Hand-over after the visit to the museum-shop chain

They want a small engraved copper jewelry chest on four legs, for shoppers who keep rings and chains on a dresser. We expect 3,000 a year.

**Artwork, from the customer**
- Front: two crowned, winged lions facing three plants. Ends: two robed men facing a cypress. Back: plain.
- The lines must be felt under a finger, and outlast years of wiping with a damp cloth.

**Size**
- Shut, it goes into their gift carton: 120 mm wide, 100 mm deep and 95 mm high inside, over everything that sticks out.
- Empty mass: 450 g at most.
- Room inside: at least 0.25 litre, through a mouth of at least 50 x 80 mm.
- A duster must pass underneath: 18 mm clear.

**Use**
- It holds up to 0.8 kg of jewelry.
- People pick it up by the lid. Shut, the lid must hold a pull of 15 N.
- One finger undoes it, with less than 4 N, and whatever keeps it shut must stay where it is left.
- The lid stays attached, and stays open by itself with nothing across the mouth.
- With the body held, the open lid takes a backward push of 4 N at its front edge.
- Empty and open, the chest stands on a 10 degree slope.
- It gets dragged about full. One leg may catch and take 10 N sideways.
- Life: 20,000 openings, in a bedroom.
- Floor, walls and lid have a soft, dark red lining, and no fastening may stand out of it.

It should keep dust off, but need be neither tight nor lockable. Visible fixings are welcome if they look like coppersmith's work. It mates with no other product.

We are a metal giftware shop: spinning, pressing, folding, laser and punch work, brazing, soldering, polishing and plating. Our regular suppliers cover mouldings, castings, turned parts, wire goods, springs, fasteners, glass, wood, leather, textiles and board.

## Design

**What the hand does to it**

The full chest may weigh 0.45 + 0.8 kg, or 12 N, so the 15 N pull is a lift by the lid with a small jerk. The open lid is a lever: 4 N at its front edge, 76 mm from the hinge pin, puts about 0.3 N m into the hinge. A caught foot takes 10 N at the end of a leg. The contents load the bottom with only 8 N.

**Fitting the room into the carton**

The latch stands 11.5 mm out from the front wall and the hinge 7.8 mm out from the back. A body of 100 x 70 mm is therefore 89.3 mm deep overall. Walls 56 mm high on legs that show 23 mm bring the shut chest to 83.8 mm, over the hinge rivets. Linings and legs leave a room of 60.4 x 90.4 x 55.5 mm, or 0.30 litre.

**Walls without a seam in the pictures**

Four flat panels would put a seam at every corner. One closed ring has a single seam, but its inward top flange would trap the folding tool. I use two pieces of 0.8 mm half-hard copper. One makes the front, both ends and a short return round each rear corner; the other is the flat back. Both seams lie at the back, where the legs back them.

At 3,000 a year a laser needs no tooling. It engraves and cuts the sheet flat, before folding. Lines 0.3 mm wide and 0.2 mm deep can be felt and leave 0.6 mm of copper. The 5 mm flange stiffens the rim and carries the lid; it is mitred at the corners. Darkening stays in the lines when the face is polished, and lacquer then covers the outside.

**Legs that can be dragged**

Separate feet soldered under a 0.5 mm bottom look simple. But 10 N at 23 mm is 230 N mm, and even shared by 10 mm wide strips of that sheet on both sides of the foot it gives about 280 MPa, which would bend half-hard copper for good.

Instead each leg is a tapered angle of 1 mm copper whose wings run up inside the corner. Two rivets per wing, 34 mm apart, hold it. The lower rivet then takes about 20 N (10 x 67.5 / 34), and the leg sees about 10 MPa where its wing is 10 mm wide. The 12,000 legs a year pay for a progressive die, and the 48,000 domed wall rivets for cold heading. Their hollow tails roll over at low force inside the shell and stand only 0.5 mm high.

The bottom is a folded copper tray, flanges up, notched for the legs. The flanges seat from below against shoulders of the leg wings and are soft soldered inside the walls over a 3.5 mm lap, which carries the contents.

**A lid that stops itself**

The lid is 0.8 mm soft copper, 106 x 77.5 x 10 mm, drawn in one press stroke. A folded lid would need four corner joints. Corners of 5 mm and a top edge of 3.5 mm suit the draw. The skirt hangs 7.7 mm down over the walls to keep dust out.

A stay would cross the mouth. Letting the rear skirt strike the back wall would dent both. So the stop is in the hinge: a curled heel on the 1 mm brass lid leaf meets the 1.2 mm body leaf at 104 degrees. The middle of the lid's top is then 21 mm behind the pin, and its own weight holds it open. Contact is 3.6 mm below the pin, so the 4 N push makes about 85 N there. The heel is 9 mm wide and sees about 90 MPa, which half-hard brass bears.

The leaves are laser cut and curled. A 2.5 mm brass pin runs in 2.6 mm bores. Bought 2.5 mm round-head copper rivets hold the leaves, and the rear flange has a 30 mm gap to clear the ends of those in the lid.

**A latch that holds 15 N and opens with a finger**

A magnet or snap catch opens by pulling on the lid. It would have to hold 15 N, yet the empty chest weighs under 4 N and would leave the dresser first. The release must therefore run across the pull. A hook on the lid swings under a stud on the body. Its inner edge is an arc about the pivot where it meets the stud, so a pull does not turn it out. It is free after 75 degrees.

A pivot riveted tight would lose its grip with slight wear. A bought wave spring, 2.8 mm free and 1.9 mm fitted at 29 N/mm, presses with 26 N. Rubbing at radii of about 3.0 and 3.4 mm against a knob 24.4 mm out, the hook needs 1.4 N at a friction of 0.2 and 3.1 N at 0.45. Wear of 0.2 mm costs 6 of the 26 N.

Hook and plates are zinc die castings, plated to an antique copper colour. One plate serves on the lid and as the keeper, so 6,000 a year share a die. Pivot and stud are turned brass, staked behind their plates. Upright slots in the front wall let the keeper be set to the latched hook.

**Lining over the fastenings**

Cards 1 mm thick fill the walls between the leg wings, so that the 3 mm felt wall liner has a level face to glue to. It covers the rivet tails. The floor has 1.5 mm felt. The lid's felt is also 1.5 mm, holed for the rivet ends, which as drawn finish no higher than its face. Felt and card are cut on steel-rule dies, except the lid's lining, which is steamed and stretched over a pad.

**Order of assembly**

1. Engrave, cut and fold the walls; rivet them to the legs.
2. Turn the chest over, drop in the bottom and solder it.
3. Wash, darken, polish and lacquer.
4. On the bench, put the lid's latch rivets into one plate, then stake hook and spring to it; stake the stud to the other plate; pin the hinge.
5. Rivet hinge and latch plate to the lid, then glue in its lining.
6. Rivet the hinge to the back wall, set the keeper to the hook and rivet it.
7. Glue in cards, floor pad and wall liner.

**Check against the brief**

- Carton: met, 106 x 89.3 x 83.8 mm in 120 x 100 x 95 mm.
- Mass: met, about 390 g of the 450 g allowed, of which some 350 g is copper.
- Room and mouth: met, 0.30 litre and 60 x 90 mm, against 0.25 litre and 50 x 80 mm.
- Clear height below: met, 21.5 mm against 18 mm.
- 0.8 kg inside: met; 8 N on about 750 mm² of solder is 0.01 MPa.
- 15 N pull: strength met by sums, with about 15 MPa in the hook beside its throat and 55 MPa in the stud's shank (15 N x 5.6 mm). The soft skirt behind the catch plate sees some 28 MPa, against about 70 MPa for annealed copper. The pull runs along the keeper's slots, so only the rivets' clamping stops a slip of about 0.5 mm from mid-slot, or 1 mm from the slot's lower end. That is to be tested.
- One finger, and stays where left: 1.4 to 3.1 N by the friction sum, under the 4 N; to be confirmed on samples. But the empty chest weighs only 3.8 N and may slide first, so it needs feet that grip or a softer spring.
- Lid attached, stays open, mouth clear: met, at 104 degrees.
- 4 N push: to be tested. The hinge has margin, but the soft lid beside it is estimated to begin to yield at about 5 N.
- 10 degree slope: estimated at 17 degrees, with the mass centre 19 mm inside the rear feet and 63 mm up; to be tested.
- Caught leg: met, about 10 MPa.
- Engraving: figures met; the back is not quite plain, as it bears frame and base lines, which the customer must approve or we leave out; cut 0.2 mm deep to be felt; wear of the lacquer is to be tested.
- 20,000 openings: to be tested.
- Lining: met on floor and walls, but not assured in the lid, where the ends of the hinge rivets are only just flush with the felt. They must be made lower, or the felt thicker.
- Dust: to be tested; the skirt hangs 7.7 mm over the walls.

Three weaknesses stay open. Open and empty, the chest tips at a push of about 0.5 N, so the user must steady it. The lid has no damper and falls shut once pulled past its balance. The customer must be asked about both. A hinge with friction would cure the fall; against tipping, the 60 g left for a heavier floor would only raise the push to about 0.7 N, so a real cure needs a higher mass limit. The lined skirt clears the front wall by 1.4 mm against 0.7 mm at the ends, which lets in more dust; the skirt swings inward by about 0.4 mm as it lifts, and a tighter gap could scrape the felt. The smallest safe gap must be worked out from the lid's scatter.

design.py (build123d, millimetres) builds the pieces and their assembly, and ends with product, the parts list, where each made piece names the folder of its shop programs. Its other words: bodies: what moves as one, the first standing still; joins: how the copies of a body hold; joints: a tree, each at 0 in the pose drawn; after: joints that move first; holds_by: the pair that keeps a setting, or hand, or load; stops: copies that meet at the end of a range; order: each copy with the way it comes from, and how far; show: about six seconds of the product at work; set: formed after fitting; carries: the load of its use; yearly: how many are made in a year; spec: the ratings, loads, sizes and flows of such a product.

FILE: design.py
"""Engraved copper jewelry chest on four legs. The latch faces -x, the hinge +x."""
from functools import cache
from math import cos, radians, sin

from build123d import *


# Walls, of half-hard copper
BODY_W, BODY_L, WALL_H, LEG_H = 70, 100, 56, 23
SHEET, BEND_R = 0.8, 1
FLANGE, MITRE_GAP = 5, 0.3
SEAM_Y, SEAM_GAP, EAR_R = 43, 0.3, 5  # both seams lie at the back, on the flats of the legs
RELIEF_L, RELIEF_H, RELIEF_R = 30, 2, 0.5  # the gap in the rear flange, which clears the lid's hinge rivets
CORNER_R = BEND_R + SHEET
STRAIGHT_H = WALL_H - CORNER_R
INNER_W, INNER_L = BODY_W - 2 * SHEET, BODY_L - 2 * SHEET
TOP_Z = LEG_H + WALL_H

# Engraved lines; heights are from the walls' lower edge
LINE_W, LINE_DEPTH = 0.3, 0.2
BASE_LINE_Z, FRAME_Z, FRAME_H, END_FRAME_L, SIDE_FRAME_L = 2, 6, 47, 61, 89
BORDER_Y = 47  # a line, since a seam so near the corner leaves too little to fold
PLANT_X, FLOWER_Y = 8.7, 24.5

# Semi-tubular rivets; a head is its diameter, the height of its rim and the height of its dome
RIVET_D, RIVET_HEAD, HEAD_STEP, HOLE_PLAY = 2.5, (8, 1.2, 1.3), 0.6, 0.2
RIVET_INSET, ROW_PITCH, ROWS_Z = 9, 34, 27.5
TAIL_D, TAIL_BORE, TAIL_H = 1.5 * RIVET_D, 1.7, 0.5  # the hollow tail, rolled over
HOLE_D = RIVET_D + HOLE_PLAY

# Bottom tray; its folds stand out below the walls, between the legs
TRAY_T, TRAY_BEND_R, TRAY_H, TRAY_DROP, SOLDER_GAP = 0.5, 0.5, 5, 1.5, 0.15
TRAY_W, TRAY_L, TRAY_Z = INNER_W - 2 * SOLDER_GAP, INNER_L - 2 * SOLDER_GAP, LEG_H - TRAY_DROP

# Legs; widths are from the leg's outer corner
LEG_T, LEG_BEND_R, LEG_W, LEG_PLAY = 1, 2.5, 14.5, 0.3
WING_W, LEG_TOP, LEG_HOLE = 16.5, TOP_Z - 2, RIVET_INSET - SHEET  # the wings run up behind rivets and seams
SHOULDER_Z, SHOULDER_R = TRAY_Z + TRAY_H, 0.5  # the tray's flanges seat on the wings' shoulders
WING_EDGE = [(7.5, 0, 3), (10, 16, 20), (LEG_W, LEG_H, 1),  # width, height, radius
             (LEG_W, SHOULDER_Z, SHOULDER_R), (WING_W, SHOULDER_Z, SHOULDER_R), (WING_W, LEG_TOP, 1)]
TRAY_NOTCH = LEG_W + SHOULDER_R

# Floor pad, wall liner, and the cards that level the walls with the wings to take its glue
ROOM_W, ROOM_L = INNER_W - 2 * LEG_T, INNER_L - 2 * LEG_T
FELT, LINER_T, LINER_H = 1.5, 3, 54
PAD_Z, LINER_R = TRAY_Z + TRAY_T, 2 * LINER_T
CARD_H, CARD_R, CARD_PLAY, CARD_SLOT_W = 50, 1, 0.3, 6
SIDE_CARD_L, END_CARD_L = (length - 2 * (WING_W + CARD_PLAY) for length in (INNER_L, INNER_W))
CARD_Z = SHOULDER_Z + CARD_PLAY + CARD_H / 2

# Box hinge of half-hard brass; a curled heel on the lid leaf meets the body leaf and stops the lid against a push of 5 N
HINGE_L, BORE_R, CURL, END_PLAY, LEAF_R, LID_OPEN = RELIEF_L, 1.3, 270, 0.25, 5, 104
PIN_HEAD_D, PIN_HEAD_H, PIN_LEAD, PIN_DROP = 4, 1, 0.2, 2.2
BODY_LEAF_T, BODY_KNUCKLE_L, BODY_LEAF_H, BODY_RIVET_DROP = 1.2, 4, 16, 10
LID_LEAF_T, LID_KNUCKLE_L, ELBOW_R, LID_LAP, LID_RIVET_X, HEEL_R = 1, 6, 3, 10, 32, 1
LEAF_EDGE = BORE_R + BODY_LEAF_T  # from the pin to where a leaf clears the other's knuckles
INNER_SPAN = HINGE_L - 2 * (LID_KNUCKLE_L + END_PLAY)
HEEL_L = INNER_SPAN - 2 * (BODY_KNUCKLE_L + END_PLAY)
HEEL_X = BORE_R + LID_LEAF_T + HEEL_R
HEEL_Z = (HEEL_R + LID_LEAF_T - BORE_R - HEEL_X * cos(radians(LID_OPEN))) / sin(radians(LID_OPEN))
SNAP_HEAD_D, SNAP_HEAD_H = 4.4, 1.5  # DIN 660 rivet

# Lid
LID_W, LID_L, LID_H, LID_CORNER_R, LID_EDGE_R = 77.5, 106, 10, 5, 3.5
LID_LINE_Z, LID_LINE_W = 5.5, 0.4
NOTCH_L, NOTCH_H, NOTCH_R = HINGE_L + 3, 1, 0.5
LINING_SETBACK, TAIL_HOLE_D = 0.5, 4.5
RIM_Z = TOP_Z + FELT + SHEET - LID_H  # the shut lid's lower edge
PIN_X, PIN_Z = BODY_W / 2 + BODY_LEAF_T + BORE_R, RIM_Z - PIN_DROP
LID_X = PIN_X + BORE_R - LID_W / 2
OVERHANG = (LID_W - BODY_W) / 2 - LID_X
ELBOW_X, ELBOW_Z = BORE_R - ELBOW_R, PIN_DROP + LID_H - ELBOW_R  # from the pin to the axis of the lid leaf's bend

# Latch
PLATE_H, PLATE_T, PLATE_PITCH, PLATE_EDGE_R, PAD_R, DRAFT = 9.5, 3.2, 18, 1.8, 4.7, 3
KEEPER_HEAD, CATCH_HEAD = (7, 1.2, 0.6), (7, 0.7, 0.4)  # the hook sweeps over the low heads
RECESS_D, RECESS_H = 7.2, 0.7
NECK_D, POST_HEAD_D, POST_HEAD_H, POST_HEAD_R = 4.5, 7.5, 1.2, 0.8  # of pivot and stud
POCKET_D, POCKET_H = 5.5, 0.8  # behind the plate, for the post's tail
KEEPER_SET = 0.8  # upright slots in the wall: the keeper is set to the latched hook before it is riveted
SEAT_T, POST_GRIP = PLATE_T - RECESS_H, PLATE_T - POCKET_H
WASHER_D, WASHER_BORE, WASHER_FREE, WASHER_H = 7.6, 6, 2.8, 1.9  # three-turn wave spring of 29 N/mm: it presses the hook with 26 N
HOOK_T, HOOK_GAP, HOOK_EDGE_R, HOOK_BOSS_R, THROAT_PLAY, HEAD_PLAY = 2, 0.9, 0.4, 5, 0.2, 0.5
CUP_D, CUP_PLAY = 8.2, 0.2  # the spring's cup in the hook's back, whose rim keeps the hook from tilting
HOOK_OPEN, HOOK_TRAVEL = 75, 300  # from the latched place; at the end of its travel the hook's back meets the stud
HORN_TIP, HORN_TIP_R, CROTCH, CROTCH_R = (-12.5, -4), 0.5, (0.5, -15.5), 0.8
KNOB_AT, KNOB_D, KNOB_H, KNOB_R = (-9.5, -22.5), 7, 3.2, 1
PIVOT_L = HOOK_GAP + HOOK_T
STUD_L, STUD_DROP = OVERHANG + PIVOT_L + HEAD_PLAY, 10  # its length allows for the lid's scatter
PIVOT_Z = RIM_Z + PLATE_H / 2
STUD_Z = PIVOT_Z - STUD_DROP
TAILS_Z = (PIN_Z - BODY_RIVET_DROP - CARD_Z, STUD_Z - CARD_Z)  # of hinge and keeper rivets, above a card's middle

STANDING, HANGING = (Align.CENTER, Align.MIN), (Align.CENTER, Align.MAX)
WALLS = [(Plane(Rot(0, 0, -90 * k) * Plane.XZ.location).offset(depth / 2), length)  # outer face and length
         for k, (depth, length) in enumerate([(BODY_W, BODY_L), (BODY_L, BODY_W)] * 2, 1)]
FRONT, FAR_END, BACK, NEAR_END = (face for face, _ in WALLS)


# The engraved figures. Each panel is drawn as its right half, from the middle of its frame's lower line.
def arcs(*points):
    """Arcs end to end; two of them meet at every second point."""
    for k in range(0, len(points) - 2, 2):
        ThreePointArc(*points[k:k + 3])


def scallops(count, rise, *points):
    """A row of lobes on the right of the arc through three points."""
    path = Edge.make_three_point_arc(*points)
    for k in range(count):
        SagittaArc(path @ (k / count), path @ ((k + 1) / count), -rise)


def cypress():
    Polyline((0, 2), (1.5, 2), (0.5, 35), (0, 39))
    scallops(3, 0.8, (1.4, 5.5), (7.5, 9), (10, 12.5))
    scallops(12, 0.4, (10, 12.5), (8, 28), (0, 45))
    for row, count in enumerate((3, 3, 3, 3, 3, 3, 3, 2, 2, 2, 1, 1)):
        for k in range(count):  # leaves
            x, y = 3 - 0.15 * row + (2.9 - 0.2 * abs(row - 2.5)) * k, 7.5 + 3 * row + 1.3 * k
            arcs((x - 0.4, y), (x - 0.8, y + 1), (x, y + 2), (x + 0.8, y + 1), (x + 0.4, y))
    for y in (9, 12, 18, 21):  # branches
        Line((1.2, y), (8, y + 3.2))


def guard():
    arcs((17, 44), (21, 45), (24, 42), (23.5, 39.5), (22, 37), (20, 36), (19, 31.5))  # cap, hair, collar
    scallops(5, 0.5, (17, 44), (20.5, 44), (23.5, 42.5))
    Polyline((17, 44), (17, 41.5), (16, 39.5), (17, 39), (17, 37), (18.5, 36), (17, 34), (16.5, 31))  # face, chest
    Polyline((17, 42.5), (19.5, 42.5), (24, 41))  # headband
    Polyline((23.5, 40), (19.5, 41.5), (20, 40.5), (23, 39))
    CenterArc((18.2, 41), 0.6, 210, 300)
    arcs((17, 39), (18.5, 39), (20, 40.5))  # beard
    arcs((17, 38), (19, 38), (21, 40))
    arcs((18.5, 36), (20, 37), (22, 39.5))
    arcs((22, 37), (23, 36.5), (23.5, 35), (24, 27), (25, 20), (26, 12), (26.5, 2))  # back
    Polyline((19, 31.5), (15.5, 30.5), (12, 30.5), (12, 29), (15.5, 29), (15.5, 30.5))  # lower arm
    arcs((13, 32.5), (11.5, 34), (14, 35), (15.5, 34), (17, 33.5))  # upper arm
    arcs((13, 35.3), (13.5, 36.3), (14, 35))
    Polyline((13, 30.5), (13, 33.5), (14, 33.5), (14, 30.5))  # staff
    Line((14, 32.5), (16.5, 31.5))
    Polyline((13, 29), (13, 4), (12, 2), (26.5, 2))
    Polyline((14, 29), (14, 4), (15, 2))
    arcs((15.5, 29), (17, 25.5), (19.5, 23), (21, 26), (22, 30))  # sleeve
    arcs((17, 25.5), (18, 21.5), (20, 18.5), (20.5, 20.5), (19.5, 23))
    Polyline((22.5, 28), (21, 20.5), (23, 19), (23.2, 27))
    Polyline((17, 25.5), (16.5, 23), (16.5, 5.5), (20, 6), (20, 18.5))  # robe and pleats
    Polyline((21.3, 7), (21, 19), (22.5, 18), (22.5, 7), (21.3, 7), (20, 6), (19.5, 2))
    for y in (11, 15):  # folds
        arcs((16.5, y), (18.5, y + 1.5), (20, y + 4))
    for y in (7.5, 11.5, 15):
        arcs((22.5, y + 4), (24, y + 1.5), (27 - y / 10, y))
    arcs((16.5, 18), (18, 19), (18.5, 20.5))
    arcs((14.5, 3), (17, 4.5), (19.7, 4))  # foot
    scallops(3, 0.5, (18, 3), (16.5, 3), (15, 2.5))


def lion():
    Polyline((13.5, 26), (12.5, 33), (13, 36), (12, 37), (13.5, 39.5), (13.5, 45), (22, 45), (21, 41), (21, 36))  # face, crown
    scallops(5, 0.8, (13.5, 44.5), (17.5, 44.7), (21.8, 44.5))
    arcs((13.5, 42.5), (17.5, 42.8), (21.3, 42))
    arcs((13.5, 40.5), (17.5, 39.5), (21, 36), (22.5, 33.5), (22.5, 29.5))  # brow, hair
    CenterArc((15, 38.5), 0.6, 210, 300)
    arcs((12.5, 32.5), (16, 34), (17.5, 37.5), (18.5, 33), (18, 28.5))  # beard
    for y in (27.5, 29.5, 31.5):
        scallops(3, 0.5, (13.2, y), (14.5, y + 0.3), (16.5, y + 0.5))
    Polyline((13.5, 26), (10.5, 30.5), (8, 30), (8, 27))  # raised paw
    Polyline((8, 29), (9.5, 29), (14.5, 20.5))
    arcs((10.5, 23), (12.5, 19.5), (15, 16.5))
    Polyline((15, 18), (15.5, 12), (15, 5))  # foreleg
    arcs((15, 5), (12.5, 4), (12, 1.5), (14, 1), (16, 1), (17.5, 4.5), (18, 10), (17.5, 14), (17.5, 18))
    arcs((16.5, 11), (16.5, 5.5), (15, 1.5))
    arcs((14.5, 20.5), (15.5, 25), (18, 28.5))  # wing
    arcs((15.5, 18), (16.5, 24), (20, 28), (24.5, 30.5), (27.5, 35.5), (27.6, 37), (27.5, 38.5), (26.5, 40.5), (28, 42), (29, 43.3), (30.3, 42.5), (31.5, 43.5), (32.5, 42), (32.5, 38.5), (31, 35))
    arcs((32.7, 40.5), (34, 40), (34, 38.5), (33, 36), (32, 34))
    arcs((28, 42), (29, 38), (29, 34.5))
    arcs((30.3, 42.5), (30.7, 38.5), (30, 35))
    scallops(9, 0.8, (27, 21), (32.5, 26), (33, 35))  # rows of feathers
    scallops(9, 0.8, (24.5, 20), (30, 26), (30, 35))
    scallops(9, 0.8, (22, 18.5), (27, 25.5), (27.5, 34.5))
    scallops(7, 0.8, (19.5, 18), (24, 24), (25, 31))
    scallops(6, 0.8, (17.5, 18), (21.5, 23.5), (23, 29.5))
    scallops(5, 0.7, (15.5, 18), (19, 23), (20.5, 28))
    scallops(3, 0.6, (15.7, 21), (17.5, 23.5), (18.3, 26.5))
    arcs((27, 20.5), (28.5, 18.5), (31, 16.5), (32.5, 14.3), (34, 12.5), (34.6, 9.5), (33.5, 7))  # back, rump
    arcs((31, 16.5), (30.6, 19), (31, 22), (34.5, 24.7), (37.5, 22), (37.4, 19), (36.5, 16.5), (35, 18), (36.3, 20.5))  # tail
    arcs((36.3, 20.5), (35, 23.5), (32.3, 22), (32.3, 18), (35.5, 12.5), (36, 8), (32.5, 4.5))
    arcs((18, 17.5), (20.5, 12), (25, 8.5))  # belly
    for count, x, y in ((3, 18.5, 16.5), (3, 19.3, 14.5), (2, 20.7, 12.5)):
        scallops(count, 0.8, (x, y), (22, y - 0.3), (24.7, y))
    arcs((28, 16.5), (26, 15.5), (25.5, 14), (25, 8.5), (27.5, 4))  # haunch
    arcs((27.3, 12), (27.7, 8), (29, 4))
    arcs((27.7, 8), (30.5, 7.7), (31.7, 9))
    Polyline((29, 4), (22, 4.3), (20.7, 3), (20.3, 1), (31, 1), (32.7, 3.5), (32, 5), (32.3, 7))  # hind paw


def plants():
    for x, side, tiers in ((0, 1, 7), (PLANT_X, -1, 5), (PLANT_X, 1, 5)):
        arcs((x, 4.5), (x + 0.5 * side, 2), (x + 2 * side, 1), (x + 2.7 * side, 2), (x + 2 * side, 3))
        Polyline((x + 2 * side, 3), (x + 1.3 * side, 4.5), (x + 1.3 * side, 5.5), (x, 5.5))
        Line((x, 4.5), (x + 1.3 * side, 4.5))
        for y in (5.5 + 3.2 * k for k in range(tiers)):
            arcs((x + side, y), (x + 1.3 * side, y + 1.7), (x + 2.3 * side, y + 3), (x + side, y + 3), (x, y + 1.2))
    for r in (-2, 2):  # the flower under the lion's paw
        scallops(4, 0.5, (PLANT_X + r, FLOWER_Y), (PLANT_X, FLOWER_Y + r), (PLANT_X - r, FLOWER_Y))
    CenterArc((PLANT_X, FLOWER_Y), 0.8, 210, 300)


@cache
def panel(frame_l, *figures):
    """The middle lines of one face's engraving, from the middle of its lower edge."""
    with BuildLine() as lines:
        Polyline((0, 0), (frame_l / 2, 0), (frame_l / 2, FRAME_H), (0, FRAME_H))
        for figure in figures:
            figure()
        mirror(about=Plane.YZ)
    return [Pos(0, FRAME_Z) * line for line in lines.edges()]


def front_lines():
    borders = [Edge.make_line((y, 0), (y, STRAIGHT_H - LINE_W)) for y in (-BORDER_Y, BORDER_Y)]
    return panel(SIDE_FRAME_L, plants, lion) + borders


def end_lines():
    return panel(END_FRAME_L, cypress, guard)  # the far end repeats the near one


def back_lines():
    """A plain frame, whose uprights are the seams"""
    return [Edge.make_line((-SEAM_Y, z), (SEAM_Y, z)) for z in (FRAME_Z, FRAME_Z + FRAME_H)]


def grooves(lines):
    return [SlotArc(line, LINE_W, mode=Mode.PRIVATE) for line in lines]


def bend_section(radius, thickness, start, angle):
    """A bend in sheet about the origin, anticlockwise from the direction start."""
    with BuildSketch() as section:
        with BuildLine():
            inner, outer = CenterArc((0, 0), radius, start, angle), CenterArc((0, 0), radius + thickness, start, angle)
            Line(inner @ 0, outer @ 0)
            Line(inner @ 1, outer @ 1)
        make_face()
    return section.sketch


def top_flange(length):
    """One face's mitred flange, about the axis of its bend: x along the wall, y up, z outward."""
    half = length / 2 - CORNER_R - MITRE_GAP
    with BuildPart() as flange:
        extrude(Plane.YZ * bend_section(BEND_R, SHEET, 0, 90), half, both=True)
        with BuildSketch(Plane.XZ.offset(-CORNER_R)):
            Trapezoid(2 * half, FLANGE - CORNER_R, 45, rotation=180, align=STANDING)
        extrude(amount=SHEET)
    return flange.part


def wall_rivets(length):
    """Where the four rivets enter a face, from the middle of its lower edge."""
    return [Pos(x * (length / 2 - RIVET_INSET), ROWS_Z + y * ROW_PITCH / 2) for x in (-1, 1) for y in (-1, 1)]


def rivet_pair(face, height):
    """Where the two rivets of a latch plate or hinge leaf enter a face."""
    return [face * Pos(side * PLATE_PITCH / 2, height) for side in (-1, 1)]


def wall_band():
    """The four walls as one, before the seams part them."""
    with BuildPart() as band:
        with BuildSketch():
            RectangleRounded(BODY_W, BODY_L, CORNER_R)
            offset(amount=-SHEET, mode=Mode.SUBTRACT)
        extrude(amount=STRAIGHT_H)
        with BuildSketch(Plane.XY.offset(BASE_LINE_Z)):
            RectangleRounded(BODY_W, BODY_L, CORNER_R)
            offset(amount=-LINE_DEPTH, mode=Mode.SUBTRACT)
        extrude(amount=LINE_W / 2, both=True, mode=Mode.SUBTRACT)
        for face, length in WALLS:
            add(face * Pos(0, STRAIGHT_H, -CORNER_R) * top_flange(length))
            with Locations(face), Locations(*wall_rivets(length)):
                Hole(HOLE_D / 2, SHEET)
    return band.part


def back_outline(grow):
    """The back wall from seam to seam, with an ear round each rivet."""
    with BuildSketch() as outline:
        Rectangle(2 * (SEAM_Y + grow), WALL_H + FLANGE, align=STANDING)
        with Locations(*wall_rivets(BODY_L)):
            Circle(EAR_R + grow)
    return outline.sketch


def keeper_holes():
    with BuildSketch() as holes, Locations(*rivet_pair(Plane.XY, STUD_Z - LEG_H)):
        SlotCenterToCenter(KEEPER_SET, HOLE_D, rotation=90)
    return holes.sketch


def hinge_cutouts():
    with BuildSketch() as cutouts:
        with Locations((0, WALL_H - RELIEF_H)):
            RectangleRounded(RELIEF_L, RELIEF_H + FLANGE, RELIEF_R, align=STANDING)
        with Locations(*rivet_pair(Plane.XY, PIN_Z - BODY_RIVET_DROP - LEG_H)):
            Circle(HOLE_D / 2)
    return cutouts.sketch


def make_front_wall():
    """The front and both ends, with a return round each rear corner."""
    with BuildPart() as wall:
        add(wall_band())
        extrude(BACK * back_outline(SEAM_GAP), -FLANGE, mode=Mode.SUBTRACT)
        extrude(FRONT * keeper_holes(), -SHEET, mode=Mode.SUBTRACT)
        with BuildSketch(FRONT):
            add(grooves(front_lines()))
        with BuildSketch(FAR_END, NEAR_END):
            add(grooves(end_lines()))
        extrude(amount=-LINE_DEPTH, mode=Mode.SUBTRACT)
    return wall.part


def make_back_wall():
    with BuildPart() as wall:
        add(wall_band())
        extrude(BACK * back_outline(0), -FLANGE, mode=Mode.INTERSECT)
        extrude(BACK * hinge_cutouts(), -FLANGE, mode=Mode.SUBTRACT)
        with BuildSketch(BACK):
            add(grooves(back_lines()))
        extrude(amount=-LINE_DEPTH, mode=Mode.SUBTRACT)
    return wall.part


def make_leg():
    """The outer corner lies on the z axis, the wings along +x and +y."""
    with BuildPart() as leg:
        with BuildSketch():
            RectangleRounded(3 * WING_W, 3 * WING_W, LEG_BEND_R + LEG_T, align=Align.MIN)
            offset(amount=-LEG_T, mode=Mode.SUBTRACT)
        extrude(amount=LEG_TOP)
        with BuildSketch(mode=Mode.PRIVATE) as wing:
            Polygon((0, 0), *[(w, h) for w, h, _ in WING_EDGE], (0, LEG_TOP), align=None)
            for w, h, radius in WING_EDGE:
                fillet(wing.vertices().sort_by_distance((w, h, 0))[0], radius)
            with Locations((LEG_HOLE, LEG_H + ROWS_Z)), GridLocations(0, ROW_PITCH, 1, 2):
                Circle(HOLE_D / 2, mode=Mode.SUBTRACT)
        for side in (Plane.XZ, Plane.YZ):
            extrude(side * wing.sketch, WING_W + 1, both=True, mode=Mode.INTERSECT)
    return leg.part


def make_bottom():
    """A tray with its flanges up, notched for the legs"""
    edge_r = TRAY_BEND_R + TRAY_T
    with BuildPart() as tray:
        for side, across, length in ((Plane.XZ, TRAY_W, INNER_L), (Plane.YZ, TRAY_L, INNER_W)):
            with BuildSketch(side), Locations((0, TRAY_H)):
                RectangleRounded(across, 2 * TRAY_H, edge_r)
                offset(amount=-TRAY_T, mode=Mode.SUBTRACT)
                Rectangle(across, TRAY_H, align=STANDING, mode=Mode.SUBTRACT)
            extrude(amount=length / 2 - TRAY_NOTCH, both=True)
        with BuildSketch():
            RectangleRounded(ROOM_W - 2 * LEG_PLAY, ROOM_L - 2 * LEG_PLAY, LEG_BEND_R)
        extrude(amount=TRAY_T)
    return tray.part


def make_floor_pad():
    with BuildPart() as pad:  # hides the bottom's joints
        with BuildSketch():
            RectangleRounded(ROOM_W, ROOM_L, LEG_BEND_R)
        extrude(amount=FELT)
    return pad.part

def make_side_card():
    """Its slots take the tails of the keeper's rivets, or of the hinge's."""
    with BuildPart() as card:
        with BuildSketch():
            RectangleRounded(SIDE_CARD_L, CARD_H, CARD_R)
            with Locations(*rivet_pair(Plane.XY, sum(TAILS_Z) / 2)):
                SlotCenterToCenter(TAILS_Z[1] - TAILS_Z[0], CARD_SLOT_W, rotation=90, mode=Mode.SUBTRACT)
        extrude(amount=LEG_T)
    return card.part


def make_end_card():
    with BuildPart() as card:
        with BuildSketch():
            RectangleRounded(END_CARD_L, CARD_H, CARD_R)
        extrude(amount=LEG_T)
    return card.part


def make_wall_liner():
    """A strip bent round the room, whose ends butt on the front card."""
    with BuildPart() as band:  # drawn without the dents of the rivets' tails
        with BuildSketch():
            RectangleRounded(ROOM_W, ROOM_L, LINER_R)
            offset(amount=-LINER_T, mode=Mode.SUBTRACT)
            Rectangle(ROOM_W, SEAM_GAP, align=(Align.MIN, Align.CENTER), mode=Mode.SUBTRACT)
        extrude(amount=LINER_H)
    return band.part


def lid_form(inset, rim=0):
    """The lid's solid shape, less inset all round, from the height rim upward."""
    with BuildPart() as form:
        with BuildSketch(Plane.XY.offset(rim)):
            RectangleRounded(LID_W - 2 * inset, LID_L - 2 * inset, LID_CORNER_R - inset)
        extrude(amount=LID_H - inset - rim)
        fillet(form.edges().group_by(Axis.Z)[-1], LID_EDGE_R - inset)
    return form.part


def lid_rivets():
    """Where the catch rivets enter the front skirt, and the hinge rivets the top."""
    skirt, top = FRONT.offset((LID_W - BODY_W) / 2), Plane((0, 0, LID_H), FRONT.x_dir, (0, 0, 1))
    return rivet_pair(skirt, PLATE_H / 2) + rivet_pair(top, LID_RIVET_X - LID_X)


def knuckle_notch():
    """Room for the knuckles above the lid's rear rim"""
    with BuildSketch(Plane.YZ) as notch, Locations((0, NOTCH_H)):
        RectangleRounded(NOTCH_L, LID_H, NOTCH_R, align=HANGING)
    return notch.sketch


def make_lid():
    with BuildPart() as lid:
        add(lid_form(0))  # its top is plain
        add(lid_form(SHEET), mode=Mode.SUBTRACT)
        with BuildSketch(Plane.XY.offset(LID_LINE_Z)):
            RectangleRounded(LID_W, LID_L, LID_CORNER_R)
            offset(amount=-LINE_DEPTH, mode=Mode.SUBTRACT)
        extrude(amount=LID_LINE_W / 2, both=True, mode=Mode.SUBTRACT)
        with Locations(*lid_rivets()):
            Hole(HOLE_D / 2, SHEET)
        extrude(knuckle_notch(), LID_W, mode=Mode.SUBTRACT)
    return lid.part


def make_lid_lining():
    """One skin of felt over top, corners and skirt."""
    with BuildPart() as lining:
        add(lid_form(SHEET, LINING_SETBACK))
        add(lid_form(SHEET + FELT), mode=Mode.SUBTRACT)
        with Locations(*lid_rivets()):
            Hole(TAIL_HOLE_D / 2, LID_EDGE_R)
    return lining.part


def knuckle_planes(span, length):
    """The middles of two knuckles at the ends of a span of the pin."""
    return [Plane.XZ.offset(side * (span - length) / 2) for side in (-1, 1)]


def lid_leaf_plate():
    """The lid leaf's flat on the rear skirt, up from the pin."""
    with BuildSketch() as plate, Locations((0, ELBOW_Z)):
        Rectangle(HINGE_L, ELBOW_Z - LEAF_EDGE, align=HANGING)
        Rectangle(HEEL_L, ELBOW_Z - HEEL_Z, align=HANGING)
        with GridLocations(HINGE_L - LID_KNUCKLE_L, 0, 2, 1):
            Rectangle(LID_KNUCKLE_L, ELBOW_Z, align=HANGING)
    return plate.sketch


def lid_leaf_lap():
    """Its flat on the lid's top, forward from the bend."""
    with BuildSketch() as lap:
        Rectangle(HINGE_L, LID_LAP, align=STANDING)
        fillet(lap.vertices().group_by(Axis.Y)[-1], LEAF_R)
        with Locations(*rivet_pair(Plane.XY, PIN_X + ELBOW_X - LID_RIVET_X)):
            Circle(HOLE_D / 2, mode=Mode.SUBTRACT)
    return lap.sketch


def make_lid_leaf():
    """About the pin: an angle over the shut lid's rear edge, with the outer knuckles and the heel between them."""
    with BuildPart() as leaf:
        extrude(Plane.YZ.offset(BORE_R) * lid_leaf_plate(), LID_LEAF_T)
        extrude(Location((ELBOW_X, 0, ELBOW_Z + ELBOW_R), 90) * lid_leaf_lap(), LID_LEAF_T)
        with BuildSketch(Plane.XZ), Locations((ELBOW_X, ELBOW_Z)):
            add(bend_section(ELBOW_R, LID_LEAF_T, 0, 90))
        extrude(amount=HINGE_L / 2, both=True)
        with BuildSketch(*knuckle_planes(HINGE_L, LID_KNUCKLE_L)):
            add(bend_section(BORE_R, LID_LEAF_T, -CURL, CURL))
        extrude(amount=LID_KNUCKLE_L / 2, both=True)
        with BuildSketch(Plane.XZ), Locations((HEEL_X, HEEL_Z)):
            add(bend_section(HEEL_R, LID_LEAF_T, 180, CURL))
        extrude(amount=HEEL_L / 2, both=True)
    return leaf.part


def body_leaf_plate():
    """The body leaf's flat, down from the pin."""
    with BuildSketch() as plate:
        with Locations((0, -LEAF_EDGE)):
            Rectangle(HINGE_L, BODY_LEAF_H - LEAF_EDGE, align=HANGING)
        fillet(plate.vertices().group_by(Axis.Y)[0], LEAF_R)
        Rectangle(INNER_SPAN, LEAF_EDGE, align=HANGING)
        Rectangle(INNER_SPAN - 2 * BODY_KNUCKLE_L, BODY_LEAF_T, align=HANGING, mode=Mode.SUBTRACT)
        with Locations(*rivet_pair(Plane.XY, -BODY_RIVET_DROP)):
            Circle(HOLE_D / 2, mode=Mode.SUBTRACT)
    return plate.sketch


def make_body_leaf():
    """About the pin: a plate on the back wall, with the inner knuckles."""
    with BuildPart() as leaf:
        extrude(Plane.YZ.offset(-BORE_R) * body_leaf_plate(), -BODY_LEAF_T)
        with BuildSketch(*knuckle_planes(INNER_SPAN, BODY_KNUCKLE_L)):
            add(bend_section(BORE_R, BODY_LEAF_T, 180 - CURL, CURL))
        extrude(amount=BODY_KNUCKLE_L / 2, both=True)
    return leaf.part


def shank(grip, closed):
    """A rivet's shank down from z = 0, with its hollow tail rolled over, or still straight."""
    straight_l = TAIL_H * (TAIL_D**2 - TAIL_BORE**2) / (RIVET_D**2 - TAIL_BORE**2)
    with BuildPart() as stem:
        with BuildSketch():
            Circle(RIVET_D / 2)
        extrude(amount=-grip)
        with BuildSketch(Plane.XY.offset(-grip)):
            Circle((TAIL_D if closed else RIVET_D) / 2)
            Circle(TAIL_BORE / 2, mode=Mode.SUBTRACT)
        extrude(amount=-TAIL_H if closed else -round(straight_l, 1))
    return stem.part


def make_hinge_pin(closed=True):
    """A long rivet, which is closed on the bench before the hinge is fitted."""
    with BuildPart() as pin:
        with BuildSketch():
            Circle(PIN_HEAD_D / 2)
        extrude(amount=PIN_HEAD_H)
        add(shank(HINGE_L, closed))
        ends = pin.faces().sort_by(Axis.Z)
        chamfer(ends[0].outer_wire().edges() + ends[-1].edges(), PIN_LEAD)
    return pin.part


def snap_rivet(grip):
    """A solid round-head rivet as set, through a grip below z = 0."""
    with BuildPart() as rivet:
        with BuildSketch(Plane.XZ):
            with BuildLine():
                Polyline((0, SNAP_HEAD_H), (0, 0), (SNAP_HEAD_D / 2, 0))
                TangentArc((0, SNAP_HEAD_H), (SNAP_HEAD_D / 2, 0), tangent=(1, 0))
            make_face()
            Rectangle(RIVET_D / 2, grip / 2, align=(Align.MIN, Align.MAX))
        revolve()
        mirror(about=Plane.XY.offset(-grip / 2))
    return rivet.part


def make_body_leaf_rivet():
    return snap_rivet(BODY_LEAF_T + SHEET)


def make_lid_leaf_rivet():
    return snap_rivet(LID_LEAF_T + SHEET)


def domed_rivet(head, grip, closed):
    """A round rim on z = 0, with a dome set in from it by a step."""
    head_d, rim_h, dome_h = head
    crown, foot = (0, rim_h + dome_h), (head_d / 2 - HEAD_STEP, rim_h)
    with BuildPart() as rivet:
        with BuildSketch(Plane.XZ) as section:
            with BuildLine():
                Polyline(crown, (0, 0), (head_d / 2, 0), (head_d / 2, rim_h), foot)
                TangentArc(crown, foot, tangent=(1, 0))
            make_face()
            fillet(section.vertices().group_by(Axis.X)[-1], HEAD_STEP / 2)
        revolve()
        add(shank(grip, closed))
    return rivet.part


def make_wall_rivet(closed=True):
    return domed_rivet(RIVET_HEAD, SHEET + LEG_T, closed)


def make_keeper_rivet(closed=True):
    return domed_rivet(KEEPER_HEAD, SEAT_T + SHEET, closed)


def make_catch_rivet(closed=True):
    return domed_rivet(CATCH_HEAD, SEAT_T + SHEET, closed)


def post(neck_l, closed):
    """A shoulder rivet whose shoulder stands on z = 0."""
    with BuildPart() as rivet:
        with BuildSketch(Plane.XZ):
            Rectangle(NECK_D / 2, neck_l, align=Align.MIN)
            with Locations((0, neck_l)):
                Rectangle(POST_HEAD_D / 2, POST_HEAD_H, align=Align.MIN)
        revolve()
        fillet(rivet.edges().filter_by(GeomType.CIRCLE).sort_by(Axis.Z)[-1], POST_HEAD_R)
        add(shank(POST_GRIP, closed))
    return rivet.part


def make_hook_pivot(closed=True):
    return post(PIVOT_L, closed)


def make_keeper_stud(closed=True):
    return post(STUD_L, closed)


def tail_pocket():
    with BuildPart() as pocket:
        with BuildSketch():
            Circle(POCKET_D / 2)
        extrude(amount=POCKET_H, taper=2 * DRAFT)
    return pocket.part


def make_latch_plate():
    """One casting serves on the lid and as the keeper."""
    with BuildPart() as plate:
        with BuildSketch():
            SlotCenterToCenter(PLATE_PITCH, PLATE_H)
        extrude(amount=PLATE_T, taper=DRAFT)
        fillet(plate.edges().group_by(Axis.Z)[-1], PLATE_EDGE_R)
        with BuildSketch():
            Circle(PAD_R)  # a flat seat for the spring and its cup
        extrude(amount=PLATE_T, taper=DRAFT)
        with BuildSketch(Plane.XY.offset(SEAT_T)), GridLocations(PLATE_PITCH, 0, 2, 1):
            Circle(RECESS_D / 2)
        extrude(amount=RECESS_H, taper=-2 * DRAFT, mode=Mode.SUBTRACT)
        add(tail_pocket(), mode=Mode.SUBTRACT)
        with GridLocations(PLATE_PITCH / 2, 0, 3, 1):
            Hole(HOLE_D / 2)
    return plate.part


def spring_cup():
    with BuildPart() as cup:
        with BuildSketch(Plane.XY.offset(-HOOK_GAP)):
            Circle(CUP_D / 2)
        extrude(amount=WASHER_H, taper=DRAFT)
    return cup.part


def make_swing_hook():
    """About its pivot, as it hangs when latched: a horn under the stud, and an outer arm with the knob."""
    throat_r = NECK_D / 2 + THROAT_PLAY
    with BuildPart() as hook:
        with BuildSketch() as plan:
            with BuildLine():
                throat = CenterArc((0, -STUD_DROP), throat_r, -90, 180)
                seat = CenterArc((0, 0), STUD_DROP + throat_r, -90, -30)
                TangentArc(seat @ 1, HORN_TIP, tangent=seat % 1)  # lead-in
                ThreePointArc(HORN_TIP, (-8.5, -12.5), CROTCH)
                inner = ThreePointArc(CROTCH, (-3.5, -19), (-9, -21))
                back = ThreePointArc((-9, -24.5), (6, -12), (3.5, 2))
                neck = ThreePointArc(throat @ 1, (-3, -5.5), (-4, -1))
                Line(inner @ 1, back @ 0)
                Line(back @ 1, neck @ 1)
            make_face()
            fillet(plan.vertices().sort_by_distance(HORN_TIP)[0], HORN_TIP_R)
            fillet(plan.vertices().sort_by_distance(CROTCH)[0], CROTCH_R)
            Circle(HOOK_BOSS_R)
            Circle((NECK_D + HOLE_PLAY) / 2, mode=Mode.SUBTRACT)
        extrude(amount=HOOK_T)
        fillet(hook.faces().sort_by(Axis.Z)[-1].outer_wire().edges(), HOOK_EDGE_R)
        with BuildSketch(), Locations(KNOB_AT):
            Circle(KNOB_D / 2)
        extrude(amount=KNOB_H, taper=DRAFT)
        fillet(hook.edges().group_by(Axis.Z)[-1], KNOB_R)
        with BuildSketch():
            Circle(HOOK_BOSS_R)
        extrude(amount=CUP_PLAY - HOOK_GAP, taper=DRAFT)
        add(spring_cup(), mode=Mode.SUBTRACT)
    return hook.part


def make_wave_washer():
    with BuildPart() as washer:  # drawn as a ring of its fitted height
        with BuildSketch():
            Circle(WASHER_D / 2)
            Circle(WASHER_BORE / 2, mode=Mode.SUBTRACT)
        extrude(amount=WASHER_H)
    return washer.part


PIN = Pos(PIN_X, 0, PIN_Z)
OPEN = PIN * Rot(0, LID_OPEN, 0) * PIN.inverse()  # takes the shut lid to where it rests
LID = OPEN * Pos(LID_X, 0, RIM_Z)
CATCH = OPEN * Pos(-OVERHANG, 0, PIVOT_Z) * FRONT.location
KEEPER = Pos(0, 0, STUD_Z) * FRONT.location
BAND, CARD = Pos(0, 0, LEG_H), Pos(0, CARD_Z, -SHEET - LEG_T)
CORNERS = [(-1, -1), (-1, 1), (1, 1), (1, -1)]

if __name__ == "__main__":
    leg, plate, side_card, end_card = make_leg(), make_latch_plate(), make_side_card(), make_end_card()
    wall_rivet, keeper_rivet, catch_rivet = make_wall_rivet(), make_keeper_rivet(), make_catch_rivet()
    body_leaf_rivet, lid_leaf_rivet = make_body_leaf_rivet(), make_lid_leaf_rivet()
    seats = rivet_pair(Plane.XY.offset(SEAT_T), 0)
    assembly = Compound(children=[
        BAND * make_front_wall(),  # Front wall-1
        BAND * make_back_wall(),  # Back wall-1
        *[Location((x * INNER_W / 2, y * INNER_L / 2, 0), -90 * k) * leg for k, (x, y) in enumerate(CORNERS)],  # Leg
        *[BAND * face.location * hole * wall_rivet for face, length in WALLS for hole in wall_rivets(length)],  # Wall rivet
        Location((0, 0, TRAY_Z)) * make_bottom(),  # Bottom-1
        Location((0, 0, PAD_Z)) * make_floor_pad(),  # Floor pad-1
        *[face * CARD * side_card for face in (FRONT, BACK)],  # Side card
        *[face * CARD * end_card for face in (FAR_END, NEAR_END)],  # End card
        Location((0, 0, PAD_Z + FELT), 180) * make_wall_liner(),  # Wall liner-1
        PIN * make_body_leaf(),  # Body leaf-1
        *[hole * body_leaf_rivet for hole in rivet_pair(BACK.offset(BODY_LEAF_T), PIN_Z - BODY_RIVET_DROP)],  # Body leaf rivet
        PIN * Location((0, -HINGE_L / 2, 0), (90, 0, 0)) * make_hinge_pin(),  # Hinge pin-1
        OPEN * PIN * make_lid_leaf(),  # Lid leaf-1
        *[LID * Pos(0, 0, LID_LEAF_T) * hole * lid_leaf_rivet for hole in lid_rivets()[2:]],  # Lid leaf rivet
        LID * make_lid(),  # Lid-1
        LID * make_lid_lining(),  # Lid lining-1
        *[place * plate for place in (KEEPER, CATCH)],  # Latch plate
        *[KEEPER * seat * keeper_rivet for seat in seats],  # Keeper rivet
        *[CATCH * seat * catch_rivet for seat in seats],  # Catch rivet
        KEEPER * Pos(0, 0, PLATE_T) * make_keeper_stud(),  # Keeper stud-1
        CATCH * Pos(0, 0, PLATE_T) * make_hook_pivot(),  # Hook pivot-1
        CATCH * Pos(0, 0, PLATE_T) * make_wave_washer(),  # Wave washer-1
        CATCH * Location((0, 0, PLATE_T + HOOK_GAP), HOOK_OPEN) * make_swing_hook(),  # Swing hook-1
    ])

UP, DOWN, AHEAD, BEHIND = [0, 0, 1], [0, 0, -1], [-1, 0, 0], [1, 0, 0]
SKIRT_OUT, LID_TOP, LID_MOUTH = list(Plane(CATCH).z_dir), list(Plane(LID).z_dir), list(-Plane(LID).z_dir)
RIVETED = [(f"{wall} wall-1", f"Leg-{leg}") for wall, legs in (("Front", (2, 1, 3, 2)), ("Back", (4, 3)), ("Front", (1, 4))) for leg in legs for row in range(2)]
CARDS = {"Side card-1": "Front wall-1", "End card-1": "Front wall-1", "Side card-2": "Back wall-1", "End card-2": "Front wall-1"}
RED_FELT, ANTIQUE = "#300306 felt", "#5e2e18 antique copper plate"
product = {
    "name": "Engraved copper jewelry chest",
    "yearly": 3000,
    "pieces": {
        "Front wall": {"folder": "front_wall", "material": "copper", "finish": "copper"},
        "Back wall": {"folder": "back_wall", "material": "copper", "finish": "copper"},
        "Leg": {"folder": "leg", "material": "copper", "finish": "copper"},
        "Wall rivet": {"folder": "wall_rivet", "material": "copper", "finish": "copper", "set": True},
        "Bottom": {"folder": "bottom", "material": "copper", "finish": "copper"},
        "Floor pad": {"folder": "floor_pad", "material": "felt", "finish": RED_FELT},
        "Side card": {"folder": "side_card", "material": "card", "finish": "black card"},
        "End card": {"folder": "end_card", "material": "card", "finish": "black card"},
        "Wall liner": {"folder": "wall_liner", "material": "felt", "finish": RED_FELT},
        "Body leaf": {"folder": "body_leaf", "material": "brass C260", "finish": "brass"},
        "Body leaf rivet": {"bought": "RIVET 2.5x2", "material": "copper", "finish": "copper"},
        "Hinge pin": {"folder": "hinge_pin", "material": "brass C260", "finish": "brass", "set": True},
        "Lid leaf": {"folder": "lid_leaf", "material": "brass C260", "finish": "brass"},
        "Lid leaf rivet": {"bought": "RIVET 2.5x1.8", "material": "copper", "finish": "copper"},  # the same stock rivet, in a thinner grip
        "Lid": {"folder": "lid", "material": "copper", "finish": "copper"},
        "Lid lining": {"folder": "lid_lining", "material": "felt", "finish": RED_FELT},
        "Latch plate": {"folder": "latch_plate", "material": "zinc", "finish": ANTIQUE},
        "Keeper rivet": {"folder": "keeper_rivet", "material": "copper", "finish": "copper", "set": True},
        "Catch rivet": {"folder": "catch_rivet", "material": "copper", "finish": "#3a140c darkened copper", "set": True},
        "Keeper stud": {"folder": "keeper_stud", "material": "brass C260", "finish": ANTIQUE, "set": True},
        "Hook pivot": {"folder": "hook_pivot", "material": "brass C260", "finish": ANTIQUE, "set": True},
        "Wave washer": {"bought": f"wave spring CM08-M1, crest to crest, for bore 8 and shaft 5, free length {WASHER_FREE}, 29 N/mm",
                        "material": "stainless spring steel", "finish": "stainless steel", "grams": 0.1},
        "Swing hook": {"folder": "swing_hook", "material": "zinc", "finish": ANTIQUE},
    },
    "bodies": {
        "chest": ["Front wall-1", "Back wall-1"],
        "lid": ["Lid-1", "Lid leaf-1", "Lid leaf rivet-1", "Lid leaf rivet-2", "Hinge pin-1", "Lid lining-1",
                "Latch plate-2", "Catch rivet-1", "Catch rivet-2", "Hook pivot-1", "Wave washer-1"],
        "hook": ["Swing hook-1"],
    },
    "joins": [
        *[[f"Wall rivet-{k}", sheet, "stake"] for k, sheets in enumerate(RIVETED, 1) for sheet in sheets],
        *[[f"Keeper rivet-{k}", other, "stake"] for k in (1, 2) for other in ("Latch plate-1", "Front wall-1")],
        *[[f"Catch rivet-{k}", other, "stake"] for k in (1, 2) for other in ("Latch plate-2", "Lid-1")],
        *[[f"Body leaf rivet-{k}", other, "stake"] for k in (1, 2) for other in ("Body leaf-1", "Back wall-1")],
        *[[f"Lid leaf rivet-{k}", other, "stake"] for k in (1, 2) for other in ("Lid leaf-1", "Lid-1")],
        ["Keeper stud-1", "Latch plate-1", "stake"], ["Hook pivot-1", "Latch plate-2", "stake"], ["Hinge pin-1", "Lid leaf-1", "stake"],
        ["Bottom-1", "Front wall-1", "solder"], ["Bottom-1", "Back wall-1", "solder"],  # soft-soldered laps, with the chest upside down
        ["Floor pad-1", "Bottom-1", "glue"], ["Lid lining-1", "Lid-1", "glue"],
        *[[card, wall, "glue"] for card, wall in CARDS.items()],
        *[["Wall liner-1", other, "glue"] for other in (*CARDS, "Leg-1", "Leg-2", "Leg-3", "Leg-4")],
    ],
    "joints": [
        {"name": "lid", "type": "hinge", "on": "chest", "moves": "lid", "at": list(PIN.position), "axis": [0, 1, 0], "range": [-LID_OPEN, 0]},
        # the hook's range is that on the shut lid; on the open lid it turns all round
        {"name": "hook", "type": "hinge", "on": "lid", "moves": "hook", "at": list((CATCH * Pos(0, 0, PLATE_T + PIVOT_L)).position), "axis": SKIRT_OUT,
         "range": [-HOOK_OPEN, HOOK_TRAVEL - HOOK_OPEN], "after": {"lid": -LID_OPEN}, "holds_by": ["Wave washer-1", "Swing hook-1"]},
    ],
    "stops": [
        {"joint": "lid", "at": 0, "between": ["Lid leaf-1", "Body leaf-1"]},
        {"joint": "lid", "at": -LID_OPEN, "between": ["Lid lining-1", "Front wall-1"]},
        *[{"joint": "hook", "at": end - HOOK_OPEN, "between": ["Swing hook-1", "Keeper stud-1"]} for end in (0, HOOK_TRAVEL)],
    ],

    "order": [
        {"put": ["Front wall-1"]},
        {"put": ["Back wall-1"], "from": BEHIND, "travel": 15},
        {"put": [f"Leg-{k}" for k in (1, 2, 3, 4)], "from": DOWN, "travel": 60},
        *[{"put": [f"Wall rivet-{4 * n + k}" for k in (1, 2, 3, 4)], "from": list(face.z_dir), "travel": 10} for n, (face, _) in enumerate(WALLS)],
        {"put": ["Bottom-1"], "from": DOWN, "travel": 35},
        {"group": "catch", "steps": [
            {"put": ["Latch plate-2"]},
            {"put": ["Catch rivet-1", "Catch rivet-2"], "from": SKIRT_OUT, "travel": 12},  # closed later on the lid, with the hook swung clear
            *[{"put": [copy], "from": SKIRT_OUT, "travel": 12} for copy in ("Wave washer-1", "Swing hook-1", "Hook pivot-1")]]},
        {"group": "hinge", "steps": [
            {"put": ["Lid leaf-1"]},
            {"put": ["Body leaf-1"], "from": AHEAD, "travel": 10},
            {"put": ["Hinge pin-1"], "from": [0, -1, 0], "travel": 35}]},
        {"group": "lid", "steps": [
            {"put": ["Lid-1"]},
            {"put": ["@hinge"], "from": list(Plane(LID).x_dir), "travel": 20},
            {"put": ["Lid leaf rivet-1", "Lid leaf rivet-2"], "from": LID_TOP, "travel": 10},
            {"put": ["@catch"], "from": SKIRT_OUT, "travel": 10},
            {"put": ["Lid lining-1"], "from": LID_MOUTH, "travel": 25}]},
        {"put": ["@lid"], "from": BEHIND, "travel": 20},
        {"put": ["Body leaf rivet-1", "Body leaf rivet-2"], "from": BEHIND, "travel": 25},
        {"group": "keeper", "steps": [{"put": ["Latch plate-1"]}, {"put": ["Keeper stud-1"], "from": AHEAD, "travel": 10}]},
        {"put": ["@keeper"], "from": AHEAD, "travel": 10},
        {"put": ["Keeper rivet-1", "Keeper rivet-2"], "from": AHEAD, "travel": 15},
        *[{"put": [card], "path": [list(-10 * face.z_dir), [0, 0, 60]]} for card, (face, _) in zip(CARDS, WALLS)],
        *[{"put": [copy], "from": UP, "travel": 60} for copy in ("Floor pad-1", "Wall liner-1")],  # both are bowed to pass the flange
    ],
    "show": [
        {"move": {"lid": -LID_OPEN}, "seconds": 2}, {"move": {"hook": -HOOK_OPEN}, "seconds": 1},
        {"move": {"hook": 0}, "seconds": 1}, {"move": {"lid": 0}, "seconds": 2},
    ],
    "carries": [{"on": ["Floor pad-1"], "newtons": 10}],
    "spec": {"grams": 390, "loads": [{"on": "Keeper stud-1", "newtons": 20, "way": UP}]},  # a pull on the latched lid
}
